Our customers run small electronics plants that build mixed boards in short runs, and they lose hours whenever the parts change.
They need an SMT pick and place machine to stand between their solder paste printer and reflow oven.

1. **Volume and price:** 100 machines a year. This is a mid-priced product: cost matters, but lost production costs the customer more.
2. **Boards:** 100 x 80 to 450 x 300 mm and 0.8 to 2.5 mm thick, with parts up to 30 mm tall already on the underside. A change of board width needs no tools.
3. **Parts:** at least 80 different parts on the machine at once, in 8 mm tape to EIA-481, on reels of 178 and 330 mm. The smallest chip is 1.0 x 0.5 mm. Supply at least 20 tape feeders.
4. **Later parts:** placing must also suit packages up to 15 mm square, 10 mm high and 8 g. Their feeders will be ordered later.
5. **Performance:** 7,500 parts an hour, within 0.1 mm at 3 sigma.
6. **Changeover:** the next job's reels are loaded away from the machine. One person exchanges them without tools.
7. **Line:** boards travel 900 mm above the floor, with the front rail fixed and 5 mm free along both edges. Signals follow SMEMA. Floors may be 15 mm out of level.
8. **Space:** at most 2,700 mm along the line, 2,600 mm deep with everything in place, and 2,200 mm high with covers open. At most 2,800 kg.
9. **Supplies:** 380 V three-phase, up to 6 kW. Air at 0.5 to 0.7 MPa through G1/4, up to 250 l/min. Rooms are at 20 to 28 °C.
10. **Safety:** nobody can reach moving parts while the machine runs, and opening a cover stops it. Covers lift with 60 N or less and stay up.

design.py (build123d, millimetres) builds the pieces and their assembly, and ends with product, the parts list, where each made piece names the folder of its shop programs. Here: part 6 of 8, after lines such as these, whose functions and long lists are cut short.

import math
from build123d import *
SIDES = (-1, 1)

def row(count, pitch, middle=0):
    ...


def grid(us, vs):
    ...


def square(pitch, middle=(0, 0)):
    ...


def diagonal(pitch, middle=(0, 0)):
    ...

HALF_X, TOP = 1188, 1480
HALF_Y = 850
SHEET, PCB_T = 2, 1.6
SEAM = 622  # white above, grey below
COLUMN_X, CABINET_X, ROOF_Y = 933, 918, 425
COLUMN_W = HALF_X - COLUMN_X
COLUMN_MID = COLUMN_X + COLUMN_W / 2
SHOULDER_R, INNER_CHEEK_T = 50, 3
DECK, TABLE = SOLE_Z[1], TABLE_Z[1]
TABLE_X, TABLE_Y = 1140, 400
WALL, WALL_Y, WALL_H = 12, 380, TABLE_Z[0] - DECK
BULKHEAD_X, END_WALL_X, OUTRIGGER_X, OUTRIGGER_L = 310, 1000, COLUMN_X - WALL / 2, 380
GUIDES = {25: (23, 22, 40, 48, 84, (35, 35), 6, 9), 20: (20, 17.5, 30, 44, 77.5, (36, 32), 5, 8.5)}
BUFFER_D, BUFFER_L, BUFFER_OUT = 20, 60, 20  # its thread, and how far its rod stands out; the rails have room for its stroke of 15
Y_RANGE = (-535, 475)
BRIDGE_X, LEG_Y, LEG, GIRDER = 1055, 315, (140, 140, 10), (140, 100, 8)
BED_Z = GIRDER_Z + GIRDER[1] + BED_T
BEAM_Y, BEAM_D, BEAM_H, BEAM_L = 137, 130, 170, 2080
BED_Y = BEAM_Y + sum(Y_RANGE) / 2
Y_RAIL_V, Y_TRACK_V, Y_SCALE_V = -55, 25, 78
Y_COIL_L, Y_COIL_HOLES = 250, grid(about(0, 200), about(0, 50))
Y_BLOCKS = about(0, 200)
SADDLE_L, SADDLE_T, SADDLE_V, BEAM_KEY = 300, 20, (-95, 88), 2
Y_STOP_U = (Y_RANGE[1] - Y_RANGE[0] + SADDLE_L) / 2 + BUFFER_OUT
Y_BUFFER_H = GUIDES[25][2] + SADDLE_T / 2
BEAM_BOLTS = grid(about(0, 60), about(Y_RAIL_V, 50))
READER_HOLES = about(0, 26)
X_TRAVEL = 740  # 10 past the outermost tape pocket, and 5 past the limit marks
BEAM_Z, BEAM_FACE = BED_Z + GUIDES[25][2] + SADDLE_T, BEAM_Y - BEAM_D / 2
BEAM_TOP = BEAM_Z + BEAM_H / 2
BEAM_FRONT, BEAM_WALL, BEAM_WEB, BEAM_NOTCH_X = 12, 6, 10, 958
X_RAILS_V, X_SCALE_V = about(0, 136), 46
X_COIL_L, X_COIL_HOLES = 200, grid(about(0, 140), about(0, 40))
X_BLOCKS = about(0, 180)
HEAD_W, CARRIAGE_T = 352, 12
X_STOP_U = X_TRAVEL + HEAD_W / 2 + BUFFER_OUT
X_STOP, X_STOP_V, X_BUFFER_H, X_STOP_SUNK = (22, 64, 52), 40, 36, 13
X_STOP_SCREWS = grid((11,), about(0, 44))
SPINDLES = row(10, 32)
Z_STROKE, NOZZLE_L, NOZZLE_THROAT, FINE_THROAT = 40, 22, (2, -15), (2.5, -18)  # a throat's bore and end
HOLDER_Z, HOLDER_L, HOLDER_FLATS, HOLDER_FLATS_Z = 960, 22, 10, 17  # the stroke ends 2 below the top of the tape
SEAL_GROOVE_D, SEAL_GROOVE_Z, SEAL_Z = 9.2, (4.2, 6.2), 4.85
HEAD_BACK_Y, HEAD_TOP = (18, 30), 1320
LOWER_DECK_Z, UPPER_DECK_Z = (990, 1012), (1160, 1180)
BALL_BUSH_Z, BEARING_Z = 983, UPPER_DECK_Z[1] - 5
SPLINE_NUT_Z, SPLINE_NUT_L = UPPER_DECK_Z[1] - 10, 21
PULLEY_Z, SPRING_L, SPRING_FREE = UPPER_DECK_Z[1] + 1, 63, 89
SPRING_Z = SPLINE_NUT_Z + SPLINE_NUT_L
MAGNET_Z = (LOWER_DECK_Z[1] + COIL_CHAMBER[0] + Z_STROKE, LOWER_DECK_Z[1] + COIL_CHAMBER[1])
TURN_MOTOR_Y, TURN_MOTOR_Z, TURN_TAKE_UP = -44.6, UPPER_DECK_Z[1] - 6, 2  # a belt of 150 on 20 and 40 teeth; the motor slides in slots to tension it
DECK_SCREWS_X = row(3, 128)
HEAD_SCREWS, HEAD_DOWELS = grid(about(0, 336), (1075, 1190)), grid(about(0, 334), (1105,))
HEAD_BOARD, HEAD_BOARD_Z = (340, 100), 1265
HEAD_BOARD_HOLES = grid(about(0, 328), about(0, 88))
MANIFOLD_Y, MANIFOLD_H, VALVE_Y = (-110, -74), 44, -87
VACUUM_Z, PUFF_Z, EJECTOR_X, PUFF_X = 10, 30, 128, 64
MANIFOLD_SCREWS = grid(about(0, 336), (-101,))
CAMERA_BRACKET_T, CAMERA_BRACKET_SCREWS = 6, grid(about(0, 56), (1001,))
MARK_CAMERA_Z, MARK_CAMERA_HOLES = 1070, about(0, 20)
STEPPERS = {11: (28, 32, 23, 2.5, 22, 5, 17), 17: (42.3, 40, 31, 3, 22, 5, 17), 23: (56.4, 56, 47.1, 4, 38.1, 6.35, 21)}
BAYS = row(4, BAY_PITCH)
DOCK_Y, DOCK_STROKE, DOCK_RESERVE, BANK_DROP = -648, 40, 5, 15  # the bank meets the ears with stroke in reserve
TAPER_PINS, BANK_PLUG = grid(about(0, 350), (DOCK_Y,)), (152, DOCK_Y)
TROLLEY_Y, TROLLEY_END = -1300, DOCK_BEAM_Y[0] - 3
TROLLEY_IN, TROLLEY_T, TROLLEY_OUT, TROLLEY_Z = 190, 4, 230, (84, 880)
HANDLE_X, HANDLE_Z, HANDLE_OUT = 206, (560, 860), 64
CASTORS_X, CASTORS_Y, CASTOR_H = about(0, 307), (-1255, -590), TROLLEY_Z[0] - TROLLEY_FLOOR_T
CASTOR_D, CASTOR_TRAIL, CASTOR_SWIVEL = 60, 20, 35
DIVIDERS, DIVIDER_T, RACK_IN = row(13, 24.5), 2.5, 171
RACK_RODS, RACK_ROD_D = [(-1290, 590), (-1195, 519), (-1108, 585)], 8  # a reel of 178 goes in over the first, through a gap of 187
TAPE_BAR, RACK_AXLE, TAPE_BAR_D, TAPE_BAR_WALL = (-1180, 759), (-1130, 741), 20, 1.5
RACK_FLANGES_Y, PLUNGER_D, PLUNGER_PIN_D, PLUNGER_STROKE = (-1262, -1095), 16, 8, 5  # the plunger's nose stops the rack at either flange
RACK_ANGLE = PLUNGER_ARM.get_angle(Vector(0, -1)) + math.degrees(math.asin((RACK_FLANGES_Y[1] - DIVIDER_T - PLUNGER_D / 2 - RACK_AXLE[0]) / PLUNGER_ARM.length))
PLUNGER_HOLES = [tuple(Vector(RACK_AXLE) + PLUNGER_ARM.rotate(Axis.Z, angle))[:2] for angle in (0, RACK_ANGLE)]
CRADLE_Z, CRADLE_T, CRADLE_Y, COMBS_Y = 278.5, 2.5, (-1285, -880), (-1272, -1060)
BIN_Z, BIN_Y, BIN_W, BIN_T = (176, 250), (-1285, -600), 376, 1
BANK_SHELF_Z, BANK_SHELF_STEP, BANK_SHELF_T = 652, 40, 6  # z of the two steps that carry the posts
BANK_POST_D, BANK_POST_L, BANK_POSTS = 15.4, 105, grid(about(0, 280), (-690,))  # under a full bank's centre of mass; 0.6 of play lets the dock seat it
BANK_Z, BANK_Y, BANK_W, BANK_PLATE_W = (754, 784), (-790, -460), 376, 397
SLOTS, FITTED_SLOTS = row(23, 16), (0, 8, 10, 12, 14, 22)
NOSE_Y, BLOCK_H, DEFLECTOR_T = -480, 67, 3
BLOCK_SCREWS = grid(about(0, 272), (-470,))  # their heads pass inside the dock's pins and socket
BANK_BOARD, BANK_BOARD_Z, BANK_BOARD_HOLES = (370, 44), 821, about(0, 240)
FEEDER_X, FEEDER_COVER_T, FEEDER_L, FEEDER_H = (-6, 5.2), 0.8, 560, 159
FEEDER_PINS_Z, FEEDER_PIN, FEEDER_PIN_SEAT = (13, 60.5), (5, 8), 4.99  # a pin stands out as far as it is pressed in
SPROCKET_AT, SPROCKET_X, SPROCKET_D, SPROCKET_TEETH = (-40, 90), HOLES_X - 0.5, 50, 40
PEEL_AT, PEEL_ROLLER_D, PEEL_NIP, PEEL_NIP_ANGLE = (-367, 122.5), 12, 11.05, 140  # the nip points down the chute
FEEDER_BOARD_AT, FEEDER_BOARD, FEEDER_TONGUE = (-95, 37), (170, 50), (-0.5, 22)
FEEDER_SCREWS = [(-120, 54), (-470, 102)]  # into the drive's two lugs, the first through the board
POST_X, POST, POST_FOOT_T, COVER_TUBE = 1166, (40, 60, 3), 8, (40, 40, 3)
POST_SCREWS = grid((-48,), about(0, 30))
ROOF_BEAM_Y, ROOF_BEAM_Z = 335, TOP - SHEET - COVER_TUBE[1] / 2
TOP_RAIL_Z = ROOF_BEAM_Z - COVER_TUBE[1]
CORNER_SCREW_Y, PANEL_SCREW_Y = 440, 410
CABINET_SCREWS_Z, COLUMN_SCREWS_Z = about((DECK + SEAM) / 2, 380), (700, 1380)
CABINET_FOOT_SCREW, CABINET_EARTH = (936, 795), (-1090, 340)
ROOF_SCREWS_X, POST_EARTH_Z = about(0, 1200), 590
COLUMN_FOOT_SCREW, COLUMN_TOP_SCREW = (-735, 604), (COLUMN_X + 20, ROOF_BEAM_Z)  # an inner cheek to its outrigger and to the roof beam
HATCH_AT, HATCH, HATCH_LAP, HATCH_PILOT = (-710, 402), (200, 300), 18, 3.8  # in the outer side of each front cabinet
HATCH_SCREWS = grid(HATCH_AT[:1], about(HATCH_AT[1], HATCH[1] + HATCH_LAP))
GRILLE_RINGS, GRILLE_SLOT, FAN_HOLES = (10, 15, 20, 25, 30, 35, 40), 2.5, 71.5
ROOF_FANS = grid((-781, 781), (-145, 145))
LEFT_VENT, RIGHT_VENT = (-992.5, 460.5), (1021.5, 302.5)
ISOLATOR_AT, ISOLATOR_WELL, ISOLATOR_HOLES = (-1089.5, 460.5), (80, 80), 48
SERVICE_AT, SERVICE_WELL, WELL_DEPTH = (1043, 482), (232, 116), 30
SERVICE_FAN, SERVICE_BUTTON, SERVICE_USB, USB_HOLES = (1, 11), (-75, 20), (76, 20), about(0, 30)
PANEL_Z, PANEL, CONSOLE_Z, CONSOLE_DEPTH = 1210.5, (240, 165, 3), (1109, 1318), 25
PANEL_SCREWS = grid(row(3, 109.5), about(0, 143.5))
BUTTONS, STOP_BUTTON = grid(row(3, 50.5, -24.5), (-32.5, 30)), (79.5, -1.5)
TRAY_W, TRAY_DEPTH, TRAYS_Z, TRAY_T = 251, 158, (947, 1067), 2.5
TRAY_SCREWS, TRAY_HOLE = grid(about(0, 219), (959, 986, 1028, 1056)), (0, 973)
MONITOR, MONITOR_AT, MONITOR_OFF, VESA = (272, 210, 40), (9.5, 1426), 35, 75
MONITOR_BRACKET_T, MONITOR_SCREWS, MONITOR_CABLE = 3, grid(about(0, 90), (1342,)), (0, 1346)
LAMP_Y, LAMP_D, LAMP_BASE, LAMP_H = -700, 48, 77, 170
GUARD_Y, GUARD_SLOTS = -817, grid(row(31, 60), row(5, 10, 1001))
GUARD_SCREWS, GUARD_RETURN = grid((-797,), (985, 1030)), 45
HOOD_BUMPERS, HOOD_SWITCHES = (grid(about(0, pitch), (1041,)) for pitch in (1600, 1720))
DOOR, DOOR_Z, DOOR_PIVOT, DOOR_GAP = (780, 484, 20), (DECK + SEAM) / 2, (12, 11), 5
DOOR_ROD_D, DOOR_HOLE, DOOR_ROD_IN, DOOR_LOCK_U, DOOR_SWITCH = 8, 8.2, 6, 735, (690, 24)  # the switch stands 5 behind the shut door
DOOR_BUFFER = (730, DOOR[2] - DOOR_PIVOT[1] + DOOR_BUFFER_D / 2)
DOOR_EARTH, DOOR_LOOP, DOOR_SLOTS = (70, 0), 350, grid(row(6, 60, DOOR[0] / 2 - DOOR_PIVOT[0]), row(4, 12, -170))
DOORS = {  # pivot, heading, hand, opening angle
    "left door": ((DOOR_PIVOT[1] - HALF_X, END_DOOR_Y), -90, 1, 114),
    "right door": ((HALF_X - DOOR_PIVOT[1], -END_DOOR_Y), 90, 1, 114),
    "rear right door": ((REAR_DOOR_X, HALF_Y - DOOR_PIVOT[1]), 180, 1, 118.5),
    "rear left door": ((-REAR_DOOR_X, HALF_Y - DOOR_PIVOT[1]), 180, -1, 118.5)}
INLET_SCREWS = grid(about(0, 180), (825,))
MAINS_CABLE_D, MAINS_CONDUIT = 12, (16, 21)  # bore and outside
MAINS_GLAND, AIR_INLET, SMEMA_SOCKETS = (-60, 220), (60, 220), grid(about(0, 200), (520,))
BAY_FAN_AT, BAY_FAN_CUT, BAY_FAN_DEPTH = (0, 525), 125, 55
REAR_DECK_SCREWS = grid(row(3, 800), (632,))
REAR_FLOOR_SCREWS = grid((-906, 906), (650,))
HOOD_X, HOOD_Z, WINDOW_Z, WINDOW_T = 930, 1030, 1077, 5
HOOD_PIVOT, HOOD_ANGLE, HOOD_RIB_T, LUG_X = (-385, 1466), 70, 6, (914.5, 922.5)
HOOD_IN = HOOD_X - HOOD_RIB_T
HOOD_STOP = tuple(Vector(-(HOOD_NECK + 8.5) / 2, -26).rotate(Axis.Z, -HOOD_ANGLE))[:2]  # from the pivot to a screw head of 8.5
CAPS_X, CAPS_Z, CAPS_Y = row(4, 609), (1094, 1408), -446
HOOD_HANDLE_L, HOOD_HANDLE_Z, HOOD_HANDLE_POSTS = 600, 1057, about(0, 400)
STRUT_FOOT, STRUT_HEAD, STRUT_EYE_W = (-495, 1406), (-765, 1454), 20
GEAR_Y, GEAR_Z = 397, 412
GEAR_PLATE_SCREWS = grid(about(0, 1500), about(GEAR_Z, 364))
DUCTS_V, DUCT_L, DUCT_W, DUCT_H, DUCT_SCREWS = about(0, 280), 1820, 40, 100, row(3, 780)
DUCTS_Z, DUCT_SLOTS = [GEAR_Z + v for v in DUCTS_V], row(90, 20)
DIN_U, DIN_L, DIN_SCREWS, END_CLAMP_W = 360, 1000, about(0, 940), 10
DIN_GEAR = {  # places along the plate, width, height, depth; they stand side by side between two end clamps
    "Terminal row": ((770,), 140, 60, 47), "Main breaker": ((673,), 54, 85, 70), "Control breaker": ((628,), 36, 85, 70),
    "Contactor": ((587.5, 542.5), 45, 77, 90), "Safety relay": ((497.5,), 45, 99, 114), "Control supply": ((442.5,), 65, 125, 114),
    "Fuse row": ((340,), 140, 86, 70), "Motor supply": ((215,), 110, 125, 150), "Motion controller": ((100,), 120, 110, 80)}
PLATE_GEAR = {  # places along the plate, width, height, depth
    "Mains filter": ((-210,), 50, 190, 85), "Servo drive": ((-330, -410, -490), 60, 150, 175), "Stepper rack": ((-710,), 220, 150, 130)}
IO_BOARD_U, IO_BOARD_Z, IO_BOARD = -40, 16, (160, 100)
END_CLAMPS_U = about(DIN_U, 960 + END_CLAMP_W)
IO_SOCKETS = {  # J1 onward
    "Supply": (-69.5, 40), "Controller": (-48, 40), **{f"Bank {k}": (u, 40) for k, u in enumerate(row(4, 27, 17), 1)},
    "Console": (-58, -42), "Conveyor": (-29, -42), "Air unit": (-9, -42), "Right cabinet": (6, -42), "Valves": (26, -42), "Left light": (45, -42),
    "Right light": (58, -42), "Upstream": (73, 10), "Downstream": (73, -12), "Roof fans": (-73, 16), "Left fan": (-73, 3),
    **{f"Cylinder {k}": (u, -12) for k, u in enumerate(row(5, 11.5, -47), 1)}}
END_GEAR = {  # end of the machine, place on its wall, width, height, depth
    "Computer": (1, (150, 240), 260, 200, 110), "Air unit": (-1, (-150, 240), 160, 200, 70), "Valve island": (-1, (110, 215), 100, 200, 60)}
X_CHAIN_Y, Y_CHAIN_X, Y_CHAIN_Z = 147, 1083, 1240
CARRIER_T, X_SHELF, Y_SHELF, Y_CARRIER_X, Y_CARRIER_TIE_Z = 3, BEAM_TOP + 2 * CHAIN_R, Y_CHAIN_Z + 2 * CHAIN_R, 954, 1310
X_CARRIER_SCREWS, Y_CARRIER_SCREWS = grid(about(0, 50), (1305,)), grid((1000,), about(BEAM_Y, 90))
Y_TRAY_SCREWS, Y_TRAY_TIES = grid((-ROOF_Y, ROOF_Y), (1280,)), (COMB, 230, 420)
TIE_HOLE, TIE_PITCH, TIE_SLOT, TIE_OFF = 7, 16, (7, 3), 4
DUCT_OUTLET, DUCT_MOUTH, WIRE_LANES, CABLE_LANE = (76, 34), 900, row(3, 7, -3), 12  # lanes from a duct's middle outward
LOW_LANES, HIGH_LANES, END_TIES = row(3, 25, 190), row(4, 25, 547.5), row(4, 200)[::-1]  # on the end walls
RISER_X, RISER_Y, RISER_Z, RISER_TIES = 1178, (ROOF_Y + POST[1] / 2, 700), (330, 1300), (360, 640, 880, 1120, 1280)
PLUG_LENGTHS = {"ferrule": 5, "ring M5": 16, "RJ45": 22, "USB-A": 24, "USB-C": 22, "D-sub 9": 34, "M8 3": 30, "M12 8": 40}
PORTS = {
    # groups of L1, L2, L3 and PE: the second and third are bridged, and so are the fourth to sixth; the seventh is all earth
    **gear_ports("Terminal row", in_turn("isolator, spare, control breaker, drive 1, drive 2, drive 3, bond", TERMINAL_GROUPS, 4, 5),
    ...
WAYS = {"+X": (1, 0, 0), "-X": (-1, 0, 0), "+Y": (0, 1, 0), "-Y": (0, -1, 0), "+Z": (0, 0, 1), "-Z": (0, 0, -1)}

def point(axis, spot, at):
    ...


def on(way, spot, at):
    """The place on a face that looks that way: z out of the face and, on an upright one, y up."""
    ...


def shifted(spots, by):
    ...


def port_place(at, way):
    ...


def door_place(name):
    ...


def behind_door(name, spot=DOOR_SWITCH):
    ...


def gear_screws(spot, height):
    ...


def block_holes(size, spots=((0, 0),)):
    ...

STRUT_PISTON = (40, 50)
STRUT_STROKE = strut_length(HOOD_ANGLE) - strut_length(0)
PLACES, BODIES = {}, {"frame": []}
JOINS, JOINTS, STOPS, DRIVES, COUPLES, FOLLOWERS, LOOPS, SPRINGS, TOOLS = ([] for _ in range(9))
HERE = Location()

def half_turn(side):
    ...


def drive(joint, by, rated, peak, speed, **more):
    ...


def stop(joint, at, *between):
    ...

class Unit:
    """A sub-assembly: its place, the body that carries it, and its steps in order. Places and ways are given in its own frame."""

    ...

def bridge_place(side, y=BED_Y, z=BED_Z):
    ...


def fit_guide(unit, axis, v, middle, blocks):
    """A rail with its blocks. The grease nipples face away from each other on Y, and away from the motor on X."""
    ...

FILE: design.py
def fit_gantry(machine):
    for side in SIDES:
        bridge = machine.at(bridge_place(side))
        fit_guide(bridge, "Y", Y_RAIL_V, side * (BED_Y - BEAM_Y), Y_BLOCKS)
        track = bridge.put("Y magnet track", Pos(0, Y_TRACK_V))
        bridge.put("Y scale", Pos(0, Y_SCALE_V), glue=f"Rail bed-{SIDES.index(side) + 1}")
        buffers = [bridge.put("End buffer", on(way, (Y_RAIL_V, Y_BUFFER_H), end * Y_STOP_U), way, BUFFER_L + 5) for end, way in ((1, "-X"), (-1, "+X"))]
        seat = machine.at(bridge_place(side, BEAM_Y), "y axis")
        saddle, top = seat.aside(f"saddle {SIDES.index(side) + 1}"), GUIDES[25][2] + SADDLE_T
        plate = saddle.put("Saddle", Pos(0, 0, GUIDES[25][2]))
        coil = saddle.put("Y motor coil", Pos(0, Y_TRACK_V), "-Z")
        saddle.screws("Cap", "M5x20", "+Z", shifted(Y_COIL_HOLES, (0, Y_TRACK_V)), top - 7)
        saddle.put("Y read head", Pos(0, Y_SCALE_V), "-Z")
        saddle.screws("Cap", "M4x20", "+Z", grid(READER_HOLES, (Y_SCALE_V,)), top - 7)
        seat.take(saddle)
        seat.screws("Cap", "M6x20", "+Z", block_holes(25, grid(Y_BLOCKS, (Y_RAIL_V,))), top - 7)
    machine.joint("y axis", "slide", (0, BEAM_Y, BED_Z), "+Y", Y_RANGE, flexes="Y chain-1")
    drive("y axis", (track, coil), 800, 2000, 1500)
    for at, buffer in zip(Y_RANGE, buffers):
        stop("y axis", at, plate, buffer)

    gantry = machine.at(body="y axis")
    face = gantry.at(on("-Y", (0, BEAM_Z), BEAM_FACE))
    beam = face.put("Beam", HERE, "+Y", 150)
    gantry.screws("Cap", "M8x25", "+Z", [(side * (BRIDGE_X + v), BEAM_Y + u) for side in SIDES for u, v in BEAM_BOLTS], BEAM_Z + BEAM_WEB, 110)
    face.put("X scale", Pos(0, X_SCALE_V), glue=beam)
    for v in X_RAILS_V:
        fit_guide(face, "X", v, 0, X_BLOCKS)
    track = face.put("X magnet track")
    buffers = []
    for side in SIDES:
        end = face.at(Pos(side * X_STOP_U, X_STOP_V) * half_turn(side))
        end.put("X stop")
        end.screws("Cap", "M6x50", "+Z", X_STOP_SCREWS, X_STOP[2] - X_STOP_SUNK)
        buffers.append(end.put("End buffer", on("-X", (0, X_BUFFER_H), 0), "-X", BUFFER_L + 5))
    seat = face.at(body="x axis")
    carriage, top = seat.aside("carriage"), GUIDES[20][2] + CARRIAGE_T
    plate = carriage.put("Carriage", Pos(0, 0, GUIDES[20][2]))
    coil = carriage.put("X motor coil", HERE, "-Z")
    carriage.screws("Cap", "M5x12", "+Z", X_COIL_HOLES, top - 6)
    carriage.put("X read head", Pos(0, X_SCALE_V), "-Z")
    carriage.screws("Cap", "M4x12", "+Z", grid(READER_HOLES, (X_SCALE_V,)), top - 6)
    seat.take(carriage)
    seat.screws("Cap", "M5x12", "+Z", block_holes(20, grid(X_BLOCKS, X_RAILS_V)), top - 6)
    gantry.joint("x axis", "slide", (0, BEAM_FACE, BEAM_Z), "+X", (-X_TRAVEL, X_TRAVEL), flexes="X chain-1")
    drive("x axis", (track, coil), 250, 700, 2000)
    for side, buffer in zip(SIDES, buffers):
        stop("x axis", side * X_TRAVEL, plate, buffer)
    gantry.put("Y chain carrier")
    gantry.screws("Button", "M5x10", "+Z", Y_CARRIER_SCREWS, BEAM_TOP + CARRIER_T)
    carrier = gantry.put("X chain carrier", HERE, "+Y", body="x axis")
    gantry.at(body="x axis").screws("Button", "M5x10", "+Y", X_CARRIER_SCREWS, HEAD_BACK_Y[1] + CARRIAGE_T + CARRIER_T)
    gantry.put("X chain", Pos(0, X_CHAIN_Y, BEAM_TOP), travel=15, snap=[beam, carrier])


def fit_spindle_guide(head, number):
    """The nut turns in its bearing and takes the shaft round; the voice coil slides it through nut and ball bush."""
    unit, turn, stroke = head.at(Pos(SPINDLES[number - 1], 0)), f"turn {number}", f"nozzle {number}"
    coil = unit.put_unit([("Voice coil case", Pos(0, 0, LOWER_DECK_Z[1])), ("Voice coil magnet", Pos(0, 0, MAGNET_Z[0]), stroke)], [(0, 0, 37), (0, -140, 0)])
    spline = unit.put_unit([("Spline bearing", Pos(0, 0, BEARING_Z)), ("Spline nut", Pos(0, 0, SPLINE_NUT_Z), turn), ("Spline shaft", Pos(0, 0, MAGNET_Z[1]), stroke)], travel=80)
    return coil, spline[1]


def fit_spindle(head, number, coil, wheel):
    unit = head.at(Pos(SPINDLES[number - 1], 0))
    turn, stroke, rotor = f"turn {number}", f"nozzle {number}", f"turn motor {number}"
    spring = unit.put("Lifting spring", Pos(0, 0, SPRING_Z), "+Z", 100, turn)
    unit.put("Scale rod", Pos(0, 0, SPRING_Z + SPRING_L), [(0, 0, 6.5), (0, -60, 0)], body=stroke)
    unit.put("Nozzle holder", Pos(0, 0, HOLDER_Z), "-Z", body=stroke)
    seal = unit.put("Nozzle seal", Pos(0, 0, HOLDER_Z + SEAL_Z), "-Z", body=stroke)
    nozzle = unit.put("Nozzle", Pos(0, 0, HOLDER_Z), "-Z", body=stroke, snap=seal)
    flange = Pos(0, TURN_MOTOR_Y, TURN_MOTOR_Z)
    motor = unit.put_unit([("Turn motor case", flange), ("Turn motor shaft", flange, rotor)], "-Z", 30)
    unit.screws("Cap", "M2.5x10", "+Z", diagonal(STEPPERS[11][2], (0, TURN_MOTOR_Y)), UPPER_DECK_Z[1])
    band = unit.lay("Turn belt", Pos(0, 0, PULLEY_Z) * Rot(0, 0, -90))
    unit.joint(turn, "hinge", (0, 0, BEARING_Z), "+Z", (-180, 180))
    unit.joint(rotor, "hinge", (0, TURN_MOTOR_Y, TURN_MOTOR_Z), "+Z")
    unit.at(body=turn).joint(stroke, "slide", (0, 0, BEARING_Z), "+Z", (-Z_STROKE, 0))
    COUPLES.append({"follows": rotor, "drive": turn, "between": [motor[1], wheel], "belt": band})
    SPRINGS.append({"copy": spring, "from": [turn, unit.point((0, 0, SPRING_Z))], "to": [stroke, unit.point((0, 0, SPRING_Z + SPRING_L))]})
    drive(turn, motor, 0.1, 0.12, 1800)
    drive(stroke, coil, 12, 36, 1000, **{"with": turn})  # the round magnet is only taken round by the shaft, and the coil drives no turn
    for at in (-Z_STROKE, 0):
        stop(stroke, at, *coil)
    TOOLS.append({"on": nozzle, "at": unit.point((0, 0, HOLDER_Z - NOZZLE_L)), "payload_kg": 0.01})

def fit_head(machine):
    carriage = machine.at(body="x axis")
    head, deck = carriage.aside("head"), LOWER_DECK_Z[1]
    head.put("Head back")
    for piece in ("Lower deck", "Upper deck"):
        head.put(piece, HERE, "-Y")
    head.screws("Cap", "M5x16", "+Y", grid(DECK_SCREWS_X, (sum(LOWER_DECK_Z) / 2, sum(UPPER_DECK_Z) / 2)), HEAD_BACK_Y[1] - 6)
    guides = [fit_spindle_guide(head, number) for number in range(1, len(SPINDLES) + 1)]
    head.put("Head board", on("-Y", (0, HEAD_BOARD_Z), HEAD_BACK_Y[0]), [(0, -2.5, 0), (0, 0, 120)])
    head.screws("Button", "M3x8", "-Y", shifted(HEAD_BOARD_HOLES, (0, HEAD_BOARD_Z)), HEAD_BACK_Y[0] - PCB_T)
    for number, guide in enumerate(guides, 1):
        fit_spindle(head, number, *guide)
    head.put("Manifold", Pos(0, 0, deck))
    head.screws("Cap", "M5x50", "+Z", MANIFOLD_SCREWS, deck + MANIFOLD_H - 6)
    head.put("Gallery plug", [on("+X", (VALVE_Y, deck + z), HEAD_W / 2) for z in (VACUUM_Z, PUFF_Z)], "+X")
    head.put("Vacuum valve", [Pos(x, VALVE_Y, deck + MANIFOLD_H) for x in SPINDLES])
    head.put("Ejector", on("-Y", (EJECTOR_X, deck + VACUUM_Z), MANIFOLD_Y[0]), "-Y")
    camera, face = head.aside("mark camera"), MANIFOLD_Y[0] - CAMERA_BRACKET_T
    camera.put("Camera bracket")
    camera.put("Mark camera", Pos(0, face, MARK_CAMERA_Z), "-Y")
    camera.screws("Cap", "M3x10", "+Y", grid(MARK_CAMERA_HOLES, (MARK_CAMERA_Z,)), MANIFOLD_Y[0])
    head.take(camera, "-Y")
    head.screws("Cap", "M5x16", "-Y", CAMERA_BRACKET_SCREWS, face)
    carriage.put("Head dowel", [on("+Y", spot, HEAD_BACK_Y[1] - 9) for spot in HEAD_DOWELS], "-Y", press="Carriage-1")
    carriage.take(head, "-Y")
    carriage.screws("Cap", "M6x20", "-Y", HEAD_SCREWS, HEAD_BACK_Y[0])


def fit_electrics(machine):
    panel = machine.aside("gear plate", on("+Y", (0, GEAR_Z), GEAR_Y))
    panel.put("Gear plate")
    panel.put("Wiring duct", [Pos(0, v) for v in DUCTS_V])
    panel.screws("Button", "M5x10", "+Z", grid(DUCT_SCREWS, DUCTS_V), 2, 80)
    rail = panel.put("DIN rail", Pos(DIN_U, 0))
    panel.screws("Button", "M5x10", "+Z", [(DIN_U + u, 0) for u in DIN_SCREWS], 1)
    for name, (places, *_) in DIN_GEAR.items():
        for u in places:
            panel.put(name, Pos(u, 0), snap=rail)
    for name, (places, _, height, _) in PLATE_GEAR.items():
        panel.put(name, [Pos(u, 0) for u in places])
        panel.screws("Button", "M5x10", "+Z", [hole for u in places for hole in gear_screws((u, 0), height)], 3)
    carrier = panel.put("Board carrier", Pos(IO_BOARD_U, 0), snap=rail)
    panel.put("Input board", Pos(IO_BOARD_U, 0, IO_BOARD_Z), snap=carrier)
    panel.put("End clamp", Pos(END_CLAMPS_U[0], 0), "-X", 25, clamp=rail)
    panel.put("End clamp", Pos(END_CLAMPS_U[1], 0), "+X", 50, clamp=rail)
    machine.take(panel, "+Y", 500)
    machine.screws("Cap", "M6x12", "+Y", GEAR_PLATE_SCREWS, WALL_Y + SHEET)
    for name, (side, spot, _, height, _) in END_GEAR.items():
        wall = machine.at(half_turn(side) * on("+X", (0, DECK), END_WALL_X))
        wall.put(name, Pos(*spot), travel=200)
        wall.screws("Button", "M5x10", "+Z", gear_screws(spot, height), 3)


def fit_cover_frame(machine):
    """Two welded portals, and two roof beams that are bolted between them."""
    for side, hand in zip(SIDES, ("left", "right")):
        end = machine.at(half_turn(side))
        portal = end.aside(f"{hand} portal")
        rail = portal.put("Top rail", Pos(POST_X, 0, TOP_RAIL_Z))
        for y in (-ROOF_Y, ROOF_Y):
            post = portal.put("Cover post", Pos(POST_X, y), "-Z", weld=rail)
            portal.put("Post foot", Pos(POST_X, y, DECK), "-Z", weld=post)
            if side > 0:
                portal.put("Riser plate", Pos(RISER_X + SHEET / 2, 0) * half_turn(y), "-X", weld=post)
        end.take(portal, "+X", 150)
        for y in (-ROOF_Y, ROOF_Y):
            end.put("Post earthing screw", [Pos(*spot, DECK + POST_FOOT_T) for spot in shifted(POST_SCREWS, (POST_X, y))], travel=35)
    machine.put("Earth bolt", on("-X", (ROOF_Y, POST_EARTH_Z), POST_X - POST[0] / 2), "-X", 20)
    for side, hand in zip(SIDES, ("rear", "front")):
        half = machine.at(half_turn(side))
        bearer = half.aside(f"{hand} roof beam")
        beam = bearer.put("Roof beam", Pos(0, -ROOF_BEAM_Y, ROOF_BEAM_Z))
        bearer.put("Hood lug", [Pos(end * sum(LUG_X) / 2, *HOOD_PIVOT) for end in SIDES], "-Y", weld=beam)
        half.take(bearer)
        half.put("Roof beam screw", [Pos(end * POST_X, -ROOF_BEAM_Y, TOP_RAIL_Z + COVER_TUBE[1] / 2 + COVER_TUBE[2]) for end in SIDES], "+Z", 90)
    tray = machine.put("Y chain tray", HERE, "+Y", 1500)
    machine.earthing_screws("-X", Y_TRAY_SCREWS, POST_X - POST[0] / 2 - SHEET)
    machine.put("Y chain", Pos(Y_CHAIN_X, 0, Y_CHAIN_Z) * Rot(0, 0, 90), [(0, 0, 10), (0, -1000, 0)], snap=[tray, "Y chain carrier-1"])


def fit_fan(unit, spot, screw="Grey flat"):
    """Behind a cover whose outer face is the unit's z = 0."""
    unit.put("Fan", Pos(*spot, -SHEET), "-Z", 30)
    unit.screws(screw, "M3x8", "+Z", diagonal(FAN_HOLES, spot), 0)


def fit_control(unit, piece, spots, t, nut="Panel nut"):
    """Through a panel whose outer face is the unit's z = 0."""
    unit.put(piece, [Pos(*spot) for spot in spots])
    unit.put(nut, [on("-Z", spot, -t) for spot in spots], "-Z", 40)


def fit_stop_button(unit, name, spot, t):
    parts = unit.put_unit([("Stop shroud", Pos(*spot)), ("Stop button", Pos(*spot), name)])
    unit.put("Panel nut", on("-Z", spot, -t), "-Z", 50)
    unit.joint(name, "slide", (*spot, 0), "-Z", (0, 5), holds_by=parts)
    for at in (0, 5):
        stop(name, at, *parts)


def fit_cabinets(machine):
    front = on("-Y", (0, 0), -HALF_Y)
    left = machine.aside("left cabinet")
    shell = left.put("Left cabinet")
    left.put("Earth stud", on("+Y", CABINET_EARTH, SHEET - HALF_Y), "+Y", weld=shell)
    recess = left.at(front * Pos(*ISOLATOR_AT, -WELL_DEPTH))
    recess.put("Isolator well", HERE, "-Z", weld=shell)
    switch = recess.put_unit([("Isolator body",), ("Isolator knob", HERE, "isolator")], travel=100)
    recess.screws("Black button", "M4x8", "+Z", square(ISOLATOR_HOLES), 4, 40)
    recess.joint("isolator", "hinge", (0, 0, 0), "+Z", (0, 90), holds_by=switch)
    fit_fan(left.at(front), LEFT_VENT)
    machine.take(left, "-Y", 500)

    right = machine.aside("right cabinet")
    shell = right.put("Right cabinet")
    recess = right.at(front * Pos(*SERVICE_AT, -WELL_DEPTH))
    recess.put("Service well", HERE, "-Z", weld=shell)
    recess.put("Service fan", Pos(*SERVICE_FAN, -SHEET), "-Z")
    recess.put("USB socket", Pos(*SERVICE_USB, -SHEET), "-Z")
    recess.screws("Black button", "M3x8", "+Z", square(FAN_HOLES, SERVICE_FAN) + shifted(grid(USB_HOLES, (0,)), SERVICE_USB), 0, 45)
    fit_control(recess, "Push button", [SERVICE_BUTTON], SHEET)
    fit_fan(right.at(front), RIGHT_VENT)
    machine.take(right, "-Y", 500)

    machine.put("Rear cabinet", [half_turn(-1), Pos(0, 0, DECK + SEAM) * Rot(180, 0, 0)], "+Y", 500)
    for side in SIDES:
        end = machine.at(half_turn(side))
        end.screws("Button", "M5x10", "+X", grid((-CORNER_SCREW_Y, CORNER_SCREW_Y), CABINET_SCREWS_Z), HALF_X)
        for sy in SIDES:
            end.earthing_screws("+Z", [(CABINET_FOOT_SCREW[0], sy * CABINET_FOOT_SCREW[1])], DECK + SHEET, [(0, 0, 30), (60, -sy * 60, 0), (0, 0, 600), (300, 0, 0)])
    machine.put("Rear floor", Pos(0, 0, DECK), "+Y", 400)
    machine.earthing_screws("+Z", REAR_FLOOR_SCREWS, DECK + SHEET)
    inlet = machine.aside("inlet panel")
    panel = inlet.put("Inlet panel")
    face = inlet.at(on("+Y", (0, 0), HALF_Y))
    for piece, spots, nut in (("Mains gland", [MAINS_GLAND], "Gland nut"), ("Air inlet", [AIR_INLET], "Panel nut"), ("Line socket", SMEMA_SOCKETS, "Panel nut")):
        fit_control(face, piece, [(-x, z) for x, z in spots], SHEET, nut)
    face.put("Bay fan", Pos(*BAY_FAN_AT), snap=panel)
    machine.take(inlet, "+Y")
    machine.earthing_screws("+Z", INLET_SCREWS, DECK + SHEET)
    for name, jamb in zip(DOORS, ("Rear cabinet-1", "Right cabinet-1", "Rear cabinet-2", "Rear cabinet-1")):
        fit_door(machine, name, jamb)


def close_rear_bay(machine):
    """Once all cables lie in the ducts."""
    for k, z in enumerate(DUCTS_Z, 1):
        machine.put("Duct cover", on("+Y", (0, z), GEAR_Y + DUCT_H), [(0, 200, 0), (0, 0, SEAM + 100 - z), (0, 300, 0)], snap=f"Wiring duct-{k}")
    machine.put("Rear deck", HERE, [(0, 0, DOOR_ROD_IN + 1), (0, 500, 0)])
    machine.earthing_screws("+Y", REAR_DECK_SCREWS, TABLE_Y + SHEET)
    machine.earthing_screws("+Z", INLET_SCREWS, SEAM + SHEET)


def fit_monitor(face, name, side):
    spot = (side * MONITOR_AT[0], MONITOR_AT[1])
    monitor = face.aside(name)
    monitor.put("Monitor bracket")
    monitor.put_unit([("Monitor", Pos(*spot, MONITOR_OFF)), ("Monitor screen", Pos(*spot, MONITOR_OFF))])
    monitor.screws("Black button", "M4x8", "-Z", square(VESA, spot), MONITOR_OFF - 3)
    face.take(monitor)
    face.screws("Button", "M5x10", "-Z", MONITOR_SCREWS, -SHEET)


def fit_console(column, face, wrap):
    face.put("Console", Pos(0, PANEL_Z), weld=wrap)
    panel = face.aside("button panel", Pos(0, PANEL_Z, CONSOLE_DEPTH + PANEL[2]))
    panel.put("Button plate", Pos(0, 0, -PANEL[2]))
    fit_control(panel, "Push button", BUTTONS, PANEL[2])
    fit_stop_button(panel, "front stop", STOP_BUTTON, PANEL[2])
    face.take(panel)
    face.screws("Button", "M4x8", "+Z", shifted(PANEL_SCREWS, (0, PANEL_Z)), CONSOLE_DEPTH + PANEL[2])
    shelf = column.aside("trays")
    back = shelf.put("Tray back", on("-Y", (0, 0), -HALF_Y))
    shelf.put("Tray", [Pos(0, -HALF_Y - TRAY_T, z) for z in TRAYS_Z], "-Y", weld=back)
    column.take(shelf, "-Y")
    face.screws("Black button", "M4x8", "+Z", TRAY_SCREWS, TRAY_T, [(0, 0, 20), (0, 6, 0), (0, 0, 200)])
    column.put_unit([("Lamp base", Pos(0, LAMP_Y, TOP)), ("Lamp lens", Pos(0, LAMP_Y, TOP))])
    column.put("Panel nut", on("-Z", (0, LAMP_Y), TOP - SHEET), "-Z", 30)


def fit_columns(machine):
    for facing, side in grid((1, -1), SIDES):
        half = machine.at(half_turn(facing))
        right = facing * side > 0
        name = f"{'front' if facing > 0 else 'rear'} {'right' if right else 'left'}"
        column = half.aside(f"{name} column", Pos(side * COLUMN_MID, 0))
        wrap = column.put({"front right": "Console wrap", "rear right": "Rear console wrap"}.get(name, "Column wrap"))
        outward, inward = ("+X", "-X")[::side]
        column.put("Outer cheek", Pos(side * (COLUMN_W - SHEET) / 2, 0), outward, weld=wrap)
        cheek = column.put("Inner cheek" if side > 0 else "Left inner cheek", Pos(-side * (COLUMN_W - INNER_CHEEK_T) / 2, 0), inward, weld=wrap)
        column.put("Strut boss", on(inward, STRUT_FOOT, -side * COLUMN_W / 2), inward, weld=cheek)
        face = column.at(on("-Y", (0, 0), -HALF_Y))
        if name == "front right":
            fit_console(column, face, wrap)
        if name == "rear right":
            fit_stop_button(face, "rear stop", (0, PANEL_Z), SHEET)
        if right:
            fit_monitor(face, f"{name} monitor", side)
        half.take(column, [(0, -5, 0), (0, 0, 40), (0, -500, 0)])
        half.earthing_screws(outward, grid((-CORNER_SCREW_Y,), COLUMN_SCREWS_Z), side * HALF_X)
        half.earthing_screws("-Y", [(side * COLUMN_TOP_SCREW[0], COLUMN_TOP_SCREW[1])], -ROOF_BEAM_Y - COVER_TUBE[0] / 2 - INNER_CHEEK_T)
        half.screws("Cap", "M6x16", inward, [COLUMN_FOOT_SCREW], side * (COLUMN_X - WALL))
    for piece, tray in (("Mouse", 0), ("Keyboard", 1)):
        machine.put(piece, Pos(COLUMN_MID, -HALF_Y - 90, TRAYS_Z[tray] + TRAY_T), [(0, 0, 15), (0, -160, 0)], rests=f"Tray-{tray + 1}")


def fit_guard(machine, facing):
    half = machine.at(half_turn(facing))
    guard = half.put("Guard", HERE, [(0, 0, 30), (0, -320, 0)])
    for side, way in zip(SIDES, ("+X", "-X")):
        half.earthing_screws(way, GUARD_SCREWS, side * (COLUMN_X - SHEET))
    bumpers = half.put("Hood bumper", [on("+Y", spot, GUARD_Y) for spot in HOOD_BUMPERS], "-Y", glue=guard)
    half.put("Hood switch", on("+Y", HOOD_SWITCHES[facing > 0], GUARD_Y + SHEET), [(0, GUARD_RETURN + 5, 0), (0, 0, 500)])
    return bumpers[0]


def fit_hood(machine, name, facing, bumper):
    half = machine.at(half_turn(facing))
    hood, front = half.aside(name, body=name), WINDOW_T - HALF_Y
    ribs = [hood.put("Hood rib", Pos(-HOOD_IN - HOOD_RIB_T / 2, 0))]
    rails = hood.put("Hood rail", [on("-Y", (0, CAPS_Z[1]), front), Pos(0, CAPS_Y, TOP - WINDOW_T)], "+X", weld=ribs)
    bottom = hood.put("Hood bottom rail", on("-Y", (0, CAPS_Z[0]), front), "+X", weld=ribs)
    ribs.append(hood.put("Hood rib", Pos(HOOD_IN + HOOD_RIB_T / 2, 0), "+X", weld=rails + [bottom]))
    hood.put("Window", HERE, (0, -0.6, 0.8))
    hood.put("Window cap", [on("-Y", spot, -HALF_Y) for spot in grid(CAPS_X, CAPS_Z)], "-Y")
    hood.put("Window cap", [Pos(x, CAPS_Y, TOP) for x in CAPS_X])
    hood.put("Hood strip", on("-Y", (0, HOOD_Z), front), "-Y", glue=bottom)
    hood.put("Hood handle", on("-Y", (0, HOOD_HANDLE_Z), front), "-Y")
    hood.screws("Cap", "M6x12", "+Y", grid(HOOD_HANDLE_POSTS, (HOOD_HANDLE_Z,)), front + 3, 40)
    half.take(hood, "+Z", 500)

    lean = math.degrees(math.atan2(STRUT_FOOT[0] - STRUT_HEAD[0], STRUT_HEAD[1] - STRUT_FOOT[1]))
    for side, hand in zip(SIDES, ("left", "right")[::facing]):
        outward, inward = ("+X", "-X")[::side]
        half.put("Hood pivot", on(outward, HOOD_PIVOT, side * LUG_X[1]), outward, 30)
        heads = half.screws("Cap", "M5x12", outward, shifted([HOOD_STOP], HOOD_PIVOT), side * LUG_X[1])
        x, swing, slide = side * (HOOD_IN - STRUT_EYE_W / 2), f"{name} {hand} strut", f"{name} {hand} rod"
        place, through_roof = Pos(x, *STRUT_FOOT) * Rot(lean, 0, 0), [(-side * 60, 0, 0), (0, 0, -35), (0, 480, 0), (0, 0, 300)]
        strut = half.put_unit([("Gas spring tube", place, swing), ("Gas spring rod", place, slide)], through_roof)
        half.put("Strut pin", on(inward, STRUT_FOOT, side * HOOD_IN), through_roof)
        half.put("Strut pin", on(inward, STRUT_HEAD, side * HOOD_IN), through_roof, body=name)
        half.joint(swing, "hinge", (x, *STRUT_FOOT), "-X")
        half.at(place, swing).joint(slide, "slide", (0, 0, STRUT_PISTON[1]), "+Z", (0, round(STRUT_STROKE, 2)))
        LOOPS.append({"between": [slide, name], "at": half.point((x, *STRUT_HEAD)), "axis": half.way("-X")})
    half.joint(name, "hinge", (0, *HOOD_PIVOT), "-X", (0, HOOD_ANGLE), holds_by=strut)
    stop(name, 0, bottom, bumper)
    stop(name, HOOD_ANGLE, ribs[1], heads[0])


def fit_panels(machine):
    for side in SIDES:
        end = machine.at(half_turn(side))
        end.put("Side panel", HERE, [(0, 0, DOOR_ROD_IN + 1), (300, 0, 0)])
        end.earthing_screws("+X", grid((-PANEL_SCREW_Y, PANEL_SCREW_Y), COLUMN_SCREWS_Z), HALF_X)
    for side, way in zip(SIDES, ("-X", "+X")):  # once isolator and fans are wired
        machine.put("Cabinet hatch", on(way, HATCH_AT, side * HALF_X), way)
        machine.put("Hatch screw", [on(way, spot, side * (HALF_X + SHEET)) for spot in HATCH_SCREWS], way, 20)
    roof = machine.aside("roof")
    roof.put("Roof")
    for spot in ROOF_FANS:
        fit_fan(roof.at(Pos(0, 0, TOP)), spot, "White flat")
    machine.take(roof)
    machine.put("Roof earthing screw", [Pos(*spot, TOP) for spot in grid(ROOF_SCREWS_X, (-ROOF_BEAM_Y, ROOF_BEAM_Y))], travel=20)


def fit_door(machine, name, jamb):
    _, heading, hand, angle = DOORS[name]
    switch = machine.put("Door switch", Pos(*behind_door(name), DECK) * Rot(0, 0, heading), travel=20)
    buffer = machine.put("Door buffer", Pos(*behind_door(name, DOOR_BUFFER), DECK), travel=20)
    opening, lock = machine.at(door_place(name)), f"{name} lock"
    leaf, seat = opening.aside(name, body=name), on("-Y", (DOOR_LOCK_U, 0), -DOOR_PIVOT[1])
    door = leaf.put("Door")
    leaf.put("Door rod", travel=520, weld=door)
    leaf.put("Earth stud", on("+Y", DOOR_EARTH, SHEET - DOOR_PIVOT[1]) * half_turn(hand), "+Y", weld=door)
    parts = [leaf.put("Lock housing", seat, "-Y", snap=door), leaf.put("Lock cam", seat, "+Y", body=lock)]
    opening.take(leaf, [(0, 0, hand * (DOOR_ROD_IN + 1)), (-4.5, 0, 0), (0, -100, 0)])
    leaf.joint(lock, "hinge", (DOOR_LOCK_U, 0, 0), "-Y", (0, 90), holds_by=parts)
    opening.joint(name, "hinge", (0, 0, 0), "-Z", (0, angle), after={lock: 90})
    stop(name, 0, door, buffer)
    stop(name, angle, door, jamb)


def fit_feeder(bank, number, slot, plate):
    unit = bank.aside(f"feeder {number}", Pos(SLOTS[slot], NOSE_Y, BANK_Z[1]))
    index, peel = f"index {number}", f"peel {number}"
    body = unit.put("Feeder body")
    unit.put("Feeder pin", [on("+Y", (0, z), 0) for z in FEEDER_PINS_Z], "+Y", 20, press=body)
    gearing = unit.aside(f"feeder drive {number}")
    case, shaft, roller = gearing.put_unit([("Feeder motor case",), ("Index motor shaft", on("+X", SPROCKET_AT, 0), index), ("Peel roller", on("+X", PEEL_AT, 0), peel)])
    gearing.put("Sprocket", on("+X", SPROCKET_AT, SPROCKET_X), "+X", 20, index, glue=shaft)
    unit.take(gearing, "-X", 20)
    unit.put("Feeder board", on("-X", FEEDER_BOARD_AT, FEEDER_X[1]), "+X", 20)
    unit.put("Feeder latch", HERE, "+X", 20, snap=plate)
    unit.put("Feeder cover", HERE, [(0, -1, 0), (0, 0, 1.55), (20, 0, 0)])
    unit.screws("Button", "M3x8", "+X", FEEDER_SCREWS, FEEDER_X[1] + FEEDER_COVER_T)
    bank.take(unit, "-Y", 330)
    unit.joint(index, "hinge", (0, *SPROCKET_AT), "-X")
    unit.joint(peel, "hinge", (0, *PEEL_AT), "+X")
    drive(index, (case, shaft), 0.15, 0.3, 180)
    drive(peel, (case, roller), 0.012, 0.02, 900)  # it pulls 2 N and outruns the tape by 20 %


def fit_rack(unit, number, sides):
    """It swings up toward the operator, and is locked there while a large reel is changed."""
    name, lock = f"reel rack {number}", f"rack lock {number}"
    rack = unit.aside(name, body=name)
    left = rack.put("Rack left cheek")
    rods = rack.put("Rack rod", [on("+X", spot, 0) for spot in RACK_RODS], "+X", weld=left)
    for x in DIVIDERS:
        rack.put("Reel divider", Pos(x, 0), "+X", RACK_IN + 10 - x, weld=rods)
    bar = rack.put("Tape bar", on("+X", TAPE_BAR, -RACK_IN), "+X", weld=left)
    right = rack.put("Rack right cheek", HERE, "+X", weld=[*rods, bar])
    rack.put("Rack axle", on("+X", RACK_AXLE, -TROLLEY_IN), "+X", 2 * TROLLEY_IN, unit.body, weld=sides)
    unit.take(rack, "-Y", 250)
    seat = unit.at(on("+X", PLUNGER_HOLES[0], TROLLEY_IN + TROLLEY_T))
    nose, pin = seat.put_unit([("Plunger body",), ("Plunger pin", HERE, lock)], travel=30)
    seat.joint(lock, "slide", (0, 0, 0), "+Z", (0, PLUNGER_STROKE), holds_by=[nose, pin])
    unit.joint(name, "hinge", (0, *RACK_AXLE), "-X", (0, round(RACK_ANGLE, 2)), after={lock: PLUNGER_STROKE}, holds_by=[pin, right])
    for at in (0, PLUNGER_STROKE):
        stop(lock, at, nose, pin)
    for at in (0, round(RACK_ANGLE, 2)):
        stop(name, at, right, nose)


def fit_trolley(machine, number):
    name, lifted, drawer = f"trolley {number}", f"bank {number}", f"bin {number}"
    bay = machine.at(Pos(BAYS[number - 1], 0))
    unit = bay.aside(name, body=name)
    floor = unit.put("Trolley floor")
    sides = [unit.put("Trolley left side", weld=floor), unit.put("Trolley right side", weld=floor)]
    for side, plate in zip(SIDES, sides):
        unit.put("Trolley handle", Pos(side * HANDLE_X, TROLLEY_Y), "-Y", weld=plate)
    bin_shelf = unit.put("Bin shelf", HERE, "-Y", 720, weld=sides)
    cradle = unit.put("Reel cradle", HERE, "-Y", 450, weld=sides)
    for piece, y in zip(("Reel comb", "Lane comb"), COMBS_Y):
        unit.put(piece, Pos(0, y, CRADLE_Z + CRADLE_T), weld=cradle)
    shelf = unit.put("Bank shelf", travel=200, weld=sides)
    unit.put("Bank post", [Pos(*spot, BANK_SHELF_Z) for spot in BANK_POSTS], weld=shelf)
    fit_rack(unit, number, sides)
    for x, y in grid(CASTORS_X, CASTORS_Y):
        braked, wheel = y == CASTORS_Y[0], f"castor {len(PLACES.get('Castor wheels', [])) + 1}"
        castor, axle = unit.at(Pos(x, y) * Rot(0, 0, 0 if braked else CASTOR_SWIVEL)), (-CASTOR_TRAIL, CASTOR_D / 2)
        castor.put_unit([("Braked castor body" if braked else "Castor body",), ("Castor wheels", on("+X", axle, 0), wheel)], "-Z", 20)
        castor.joint(wheel, "hinge", (0, *axle), "+X")
    tray = unit.put("Tape bin", HERE, "-Y", 720, drawer)
    unit.joint(drawer, "slide", (0, BIN_Y[0], BIN_Z[0]), "-Y", (0, 700), comes_out=True, lifts_off=True)
    stop(drawer, 0, tray, bin_shelf)

    bank = unit.aside(lifted, body=lifted)
    plate = bank.put("Feeder plate")
    bushes = bank.put("Bank bush", [Pos(*spot, BANK_Z[0]) for spot in BANK_POSTS], "-Z", press=plate)
    bank.put("Bank plug", Pos(*BANK_PLUG, BANK_Z[0]), "-Z", snap=plate)
    bank.put("Locating block")
    bank.put("Bank board", on("+Y", (0, BANK_BOARD_Z), BANK_Y[1]), "+Y")
    bank.screws("Button", "M3x8", "+Y", grid(BANK_BOARD_HOLES, (BANK_BOARD_Z,)), BANK_Y[1] + PCB_T)
    bank.put("Tape deflector", HERE, "+Y")
    bank.screws("Button", "M5x40", "-Z", BLOCK_SCREWS, BANK_Z[0] - DEFLECTOR_T)
    for k, slot in enumerate(FITTED_SLOTS, 1):
        fit_feeder(bank, (number - 1) * len(FITTED_SLOTS) + k, slot, plate)
    unit.take(bank, travel=200)
    bay.take(unit, "-Y", 850, aside={copy: (0, 0, -DOCK_STROKE) for copy in BODIES[f"dock lift {number}"]})
    unit.joint(lifted, "slide", (0, BANK_POSTS[0][1], BANK_Z[0]), "+Z", (-BANK_DROP, 0), lifts_off=True)
    FOLLOWERS.append({"joint": lifted, "between": [plate, f"Lift yoke-{number}"], "toward": -1})
    stop(lifted, -BANK_DROP, bushes[0], shelf)
    stop(lifted, 0, plate, f"Bay post-{min(number, len(BAYS) - 1)}")
    stop(f"dock lift {number}", 0, f"Lift yoke-{number}", plate)
    bay.joint(name, "slide", (0, TROLLEY_END, SEAM), "-Y", (0, 850), comes_out=True, lifts_off=True, after={f"dock lift {number}": -DOCK_STROKE})
    stop(name, 0, sides[1], f"Dock bumper-{2 * number}")


# ---------------------------------------------------------------- Wiring and hoses
HARNESSES = []
COLOURS = {"PE_": "green-yellow", "L1": "brown", "L2": "black", "L3": "grey", "GND": "blue", "+24V_MOTOR": "orange", "+": "red"}
SIGNAL_COLOURS = "white brown green yellow grey pink violet black orange".split()
PHASES, STEPPER, CAN, CHANNELS = "L1 L2 L3", "A1 A2 B1 B2", "CANH CANL GND", "TEST1 IN1 TEST2 IN2"
SWITCH_SUPPLY = "+24V_SAFE GND"
CABLES = {  # kind, diameter, the radius it is laid in
    "supply": ("4x2.5 rubber cable", MAINS_CABLE_D, 55), "mains": ("4x2.5 cable", 9.5, 38), "servo": ("4x1 screened chain cable", 7.5, 46),
    "scale": ("10x0.14 screened chain cable", 5.9, 34), "head": ("3x2.5 chain cable", 8.5, 38), "bus": ("3x0.25 screened chain cable", 4.8, 30),
    "stepper": ("4x0.5 chain cable", 5.7, 25), "encoder": ("4x0.14 screened cable", 4.4, 25), "bank": ("4x0.34 screened flex cable", 5.2, 32),
    "network": ("Cat6", 6, 30), "camera": ("Cat6 chain cable", 6.5, 35), "USB": ("USB cable", 4.5, 25),
    "hose 8": ("PU hose 8x5", 8, 35), "hose 4": ("PU hose 4x2.5", 4, 20)}
IO_NETS = {
    "Supply": "+24V GND +24V_MOTOR", "Controller": CAN, **{f"Bank {k}": f"+24V_MOTOR{k} GND A{k} B{k}" for k in range(1, len(BAYS) + 1)},
    "Console": "+24V_IO BUTTON1 BUTTON2 BUTTON3 BUTTON4 BUTTON5 BUTTON6 RED AMBER GREEN", "Conveyor": "+24V_IO GND BOARD1 BOARD2 BOARD3 BOARD4 WIDTH",
    "Air unit": "+24V_IO GND PRESSURE", "Right cabinet": "+24V_FAN GND SERVICE", "Valves": "+24V_IO VALVE1 VALVE2 VALVE3 VALVE4 VALVE5 VALVE6",
    "Left light": "+24V_IO LIGHT1", "Right light": "+24V_IO LIGHT2", "Upstream": "READY_A READY_B +24V_IO AVAILABLE",
    "Downstream": "+24V_IO WANTED DONE_A DONE_B", "Roof fans": "+24V_FAN GND", "Left fan": "+24V_FAN GND",
    **{f"Cylinder {k}": f"+24V_IO UP{k} DOWN{k}" for k in range(1, len(BAYS) + 2)}}
LOWER, UPPER, SIGNAL, WIRE_BEND, BRAIDED = 0, 1, "0.25 mm2", 10, {"cover": "braid"}
PANEL_DONE, GEAR_IN, CHAINS_ON, COVERS_ON = "End clamp-2", "Valve island-1", "Y chain-1", "Hood switch-2"  # the steps after which harnesses are laid


class Node:
    """An end or a hold of a harness: where the free cable starts, which way it runs, and the nets of its pins in their order."""

    def __init__(self, at, way, spec, name=None, nets=""):
        self.at, self.way, self.spec, self.name, self.nets = Vector(at), Vector(way), spec, name, nets.split()

    def lead_out(self, toward, radius):
        """The corner at which a cable that leaves here turns toward a point."""
        way = self.way if "out" in self.spec or self.way.dot(toward - self.at) > 0 else -self.way
        turn = math.radians(min(way.get_angle(toward - self.at), 90))
        return [self.at + way * min(15 + 1.5 * radius * math.tan(turn / 2), 0.4 * (toward - self.at).length)] if turn > 0.05 else []


def seat_of(copy, place=HERE):
    piece, number = copy.rsplit("-", 1)
    return Unit(copy, PLACES[piece][int(number) - 1] * place)


def port(copy, name="lead", nets="", **more):
    kind, at, way, *terminals = PORTS[copy.rsplit("-", 1)[0]][name]
    seat = seat_of(copy, port_place(at, way))
    spec = {"on": copy, "by": kind, "at": seat.point((0, 0, 0)), "out": seat.way("+Z"), "row": seat_of(copy).way("+Z") if name == "ring" else seat.way("+X"), **more}
    if terminals:
        spec["pins"] = {str(k): seat.point((x, 0, 0)) for k, x in enumerate(row(*terminals), 1)}
    return Node(seat.point((0, 0, PLUG_LENGTHS.get(kind, 0))), spec["out"], spec, f"{copy} {name}", nets)


def socket(board, number, spot, height, nets="", **more):
    """An upright connector of a made board; the height is that of its plug."""
    seat = seat_of(board)
    return Node(seat.point((*spot, PCB_T + height)), seat.way("+Z"), {"board": board, "ref": f"J{number}", "out": seat.way("+Z"), **more}, f"{board} J{number}", nets)


def io_socket(name):
    number = list(IO_SOCKETS).index(name) + 1
    return socket("Input board-1", number, IO_SOCKETS[name], 20 if number < 7 else 10, IO_NETS[name], keyed=f"label J{number}")


def ties(copy, way, spots, face, along, off=TIE_OFF, tape=False):
    """Cable ties on a face that looks that way."""
    held = {"by": "tape", "on": copy} if tape else {"tie": copy}
    places = [point(way, spot, face + off * sum(WAYS[way])) for spot in spots]
    return [Node(at, WAYS[along], {**held, "at": at, "along": WAYS[along]}) for at in places]


def fork(at, along):
    along = WAYS.get(along, along)
    return Node(at, Vector(along).normalized(), {"at": at, "along": along})

def splice(at, along, name="splice", by="splice"):
    return Node(at, WAYS[along], {"by": by, "at": at, "along": WAYS[along]}, name)


def rounded(corners, radius):
    """The middles of the arcs that round a path's corners, and the length of the path."""
    middles, length = [], sum((b - a).length for a, b in zip(corners, corners[1:]))
    for a, b, c in zip(corners, corners[1:], corners[2:]):
        half = math.radians((b - a).get_angle(c - b)) / 2
        if half > 0.01:
            middles.append(b + ((a - b).normalized() + (c - b).normalized()).normalized() * radius * (1 / math.cos(half) - 1))
            length -= 2 * radius * (math.tan(half) - half)
    return middles, length


def tagged(nets, tag):
    return " ".join(net if net in ("PE", "GND") or net[0] == "+" else f"{net}_{tag}".upper().replace(" ", "_") for net in nets.split())


class Loom:
    """A harness. A way leads from end to end through holds and corners; a dict in it says how that stretch is laid, a number gives its length."""

    def __init__(self, name, after, cover=None):
        self.harness = {"name": name, "after": after, "ends": {}, "holds": {}, "runs": [], "wires": [], "cables": []}
        self.cover, self.names, self.pins, self.laid = cover, {}, {}, set()
        HARNESSES.append(self.harness)

    def name(self, node):
        name = self.names.setdefault(tuple(node.at), node.name or f"hold {len(self.harness['holds']) + 1}")
        self.harness["ends" if node.name else "holds"][name] = node.spec
        return name

    def pin(self, node, net):
        nets = self.pins.setdefault(node.name, node.nets)
        nets += [net] * (net not in nets)
        return str(nets.index(net) + 1)

    def lay(self, way, radius=WIRE_BEND, **how):
        stops = [k for k, step in enumerate(way) if isinstance(step, Node)]
        for first, last in zip(stops, stops[1:]):
            start, *between, end = way[first:last + 1]
            names = self.name(start), self.name(end)
            if frozenset(names) not in self.laid:
                self.laid.add(frozenset(names))
                run = {**how, **{key: value for step in between if isinstance(step, dict) for key, value in step.items()}}
                path = [start.at, *(Vector(step) for step in between if isinstance(step, tuple)), end.at]
                corners = [] if run.get("chain") else start.lead_out(path[1], radius) + path[1:-1] + end.lead_out(path[-2], radius)
                middles, length = rounded([start.at, *corners, end.at], radius)
                given = [step for step in between if isinstance(step, (int, float))] or [math.ceil(round(length, 1))]
                points = [[round(v, 1) for v in spot] for spot in (corners if run.get("dressed") else middles)]
                self.harness["runs"].append({"via": [names[0], *given * (not run.get("dressed")), *points, names[1]], **{key: value for key, value in run.items() if value}})

    def cores(self, nets, start, end):
        """For each net its pins at both ends and its colour."""
        for net in nets.split():
            near, far = net.split(">")[0], net.split(">")[-1]
            pins = self.pin(start, near), self.pin(end, far)
            yield net, *pins, next((colour for key, colour in COLOURS.items() if f"{near}_".startswith(key)), SIGNAL_COLOURS[(int(pins[0]) - 1) % 9])

    def wires(self, nets, size, amps, *way, dressed=True):
        self.lay(way, dressed=dressed, cover=self.cover)
        for net, near, far, colour in self.cores(nets, way[0], way[-1]):
            self.harness["wires"].append([net, f"{way[0].name}.{near}", f"{way[-1].name}.{far}", f"{size} {colour}", amps * (net != "PE")])

    def cable(self, use, *way, nets="", amps=0):
        kind, d, radius = CABLES[use]
        self.lay(way, radius)
        cores = [[*core, amps * (core[0] != "PE")] for core in self.cores(nets, way[0], way[-1])]
        self.harness["cables"].append({"kind": kind, "d": d, "from": way[0].name, "to": way[-1].name, **({"cores": cores} if cores else {"amps": amps} if amps else {})})


def in_duct(end, duct, lane=CABLE_LANE, depth=70):
    """From an end on the gear plate through the nearest slot into a duct; a board's wires first come out to that depth."""
    x, y, z = end.at
    out = [(x, GEAR_Y + depth, z)] if end.way.Y > 0.5 else []
    return [end, *out, (min(DUCT_SLOTS, key=lambda slot: abs(slot - x)), out[0][1] if out else y, DUCTS_Z[duct] + SIDES[duct] * lane)]


def along_duct(duct):
    return {"in": f"Wiring duct-{duct + 1}", "dressed": True, "cover": None}


def duct_fork(duct, x, depth, lane=CABLE_LANE):
    """Where cables gather in a duct, or leave it."""
    return fork((x, GEAR_Y + depth, DUCTS_Z[duct] + SIDES[duct] * lane), "+X")


def out_of_duct(end, duct, side, depth, lane=CABLE_LANE, rise=70):
    """From an end on the gear plate along a duct, and out through the outrigger."""
    return [*in_duct(end, duct, lane, rise), along_duct(duct), duct_fork(duct, side * DUCT_MOUTH, depth, lane)]


def across_panel(start, end, lane):
    duct = int(start.at.Z > GEAR_Z)
    outside = sum(abs(DUCTS_Z[duct] - node.at.Z) for node in (start, end))
    inside = [along_duct(duct)] * (lane == CABLE_LANE or abs(start.at.X - end.at.X) > outside)
    return [*in_duct(start, duct, lane), *inside, *in_duct(end, duct, lane, 75)[::-1]]


def end_wall_ties(side, lane, places=END_TIES, off=TIE_OFF):
    return ties(f"End wall-{SIDES.index(side) + 1}", ("-X", "+X")[side > 0], grid(places, (lane,)), side * END_WALL_X, "+Y", off)
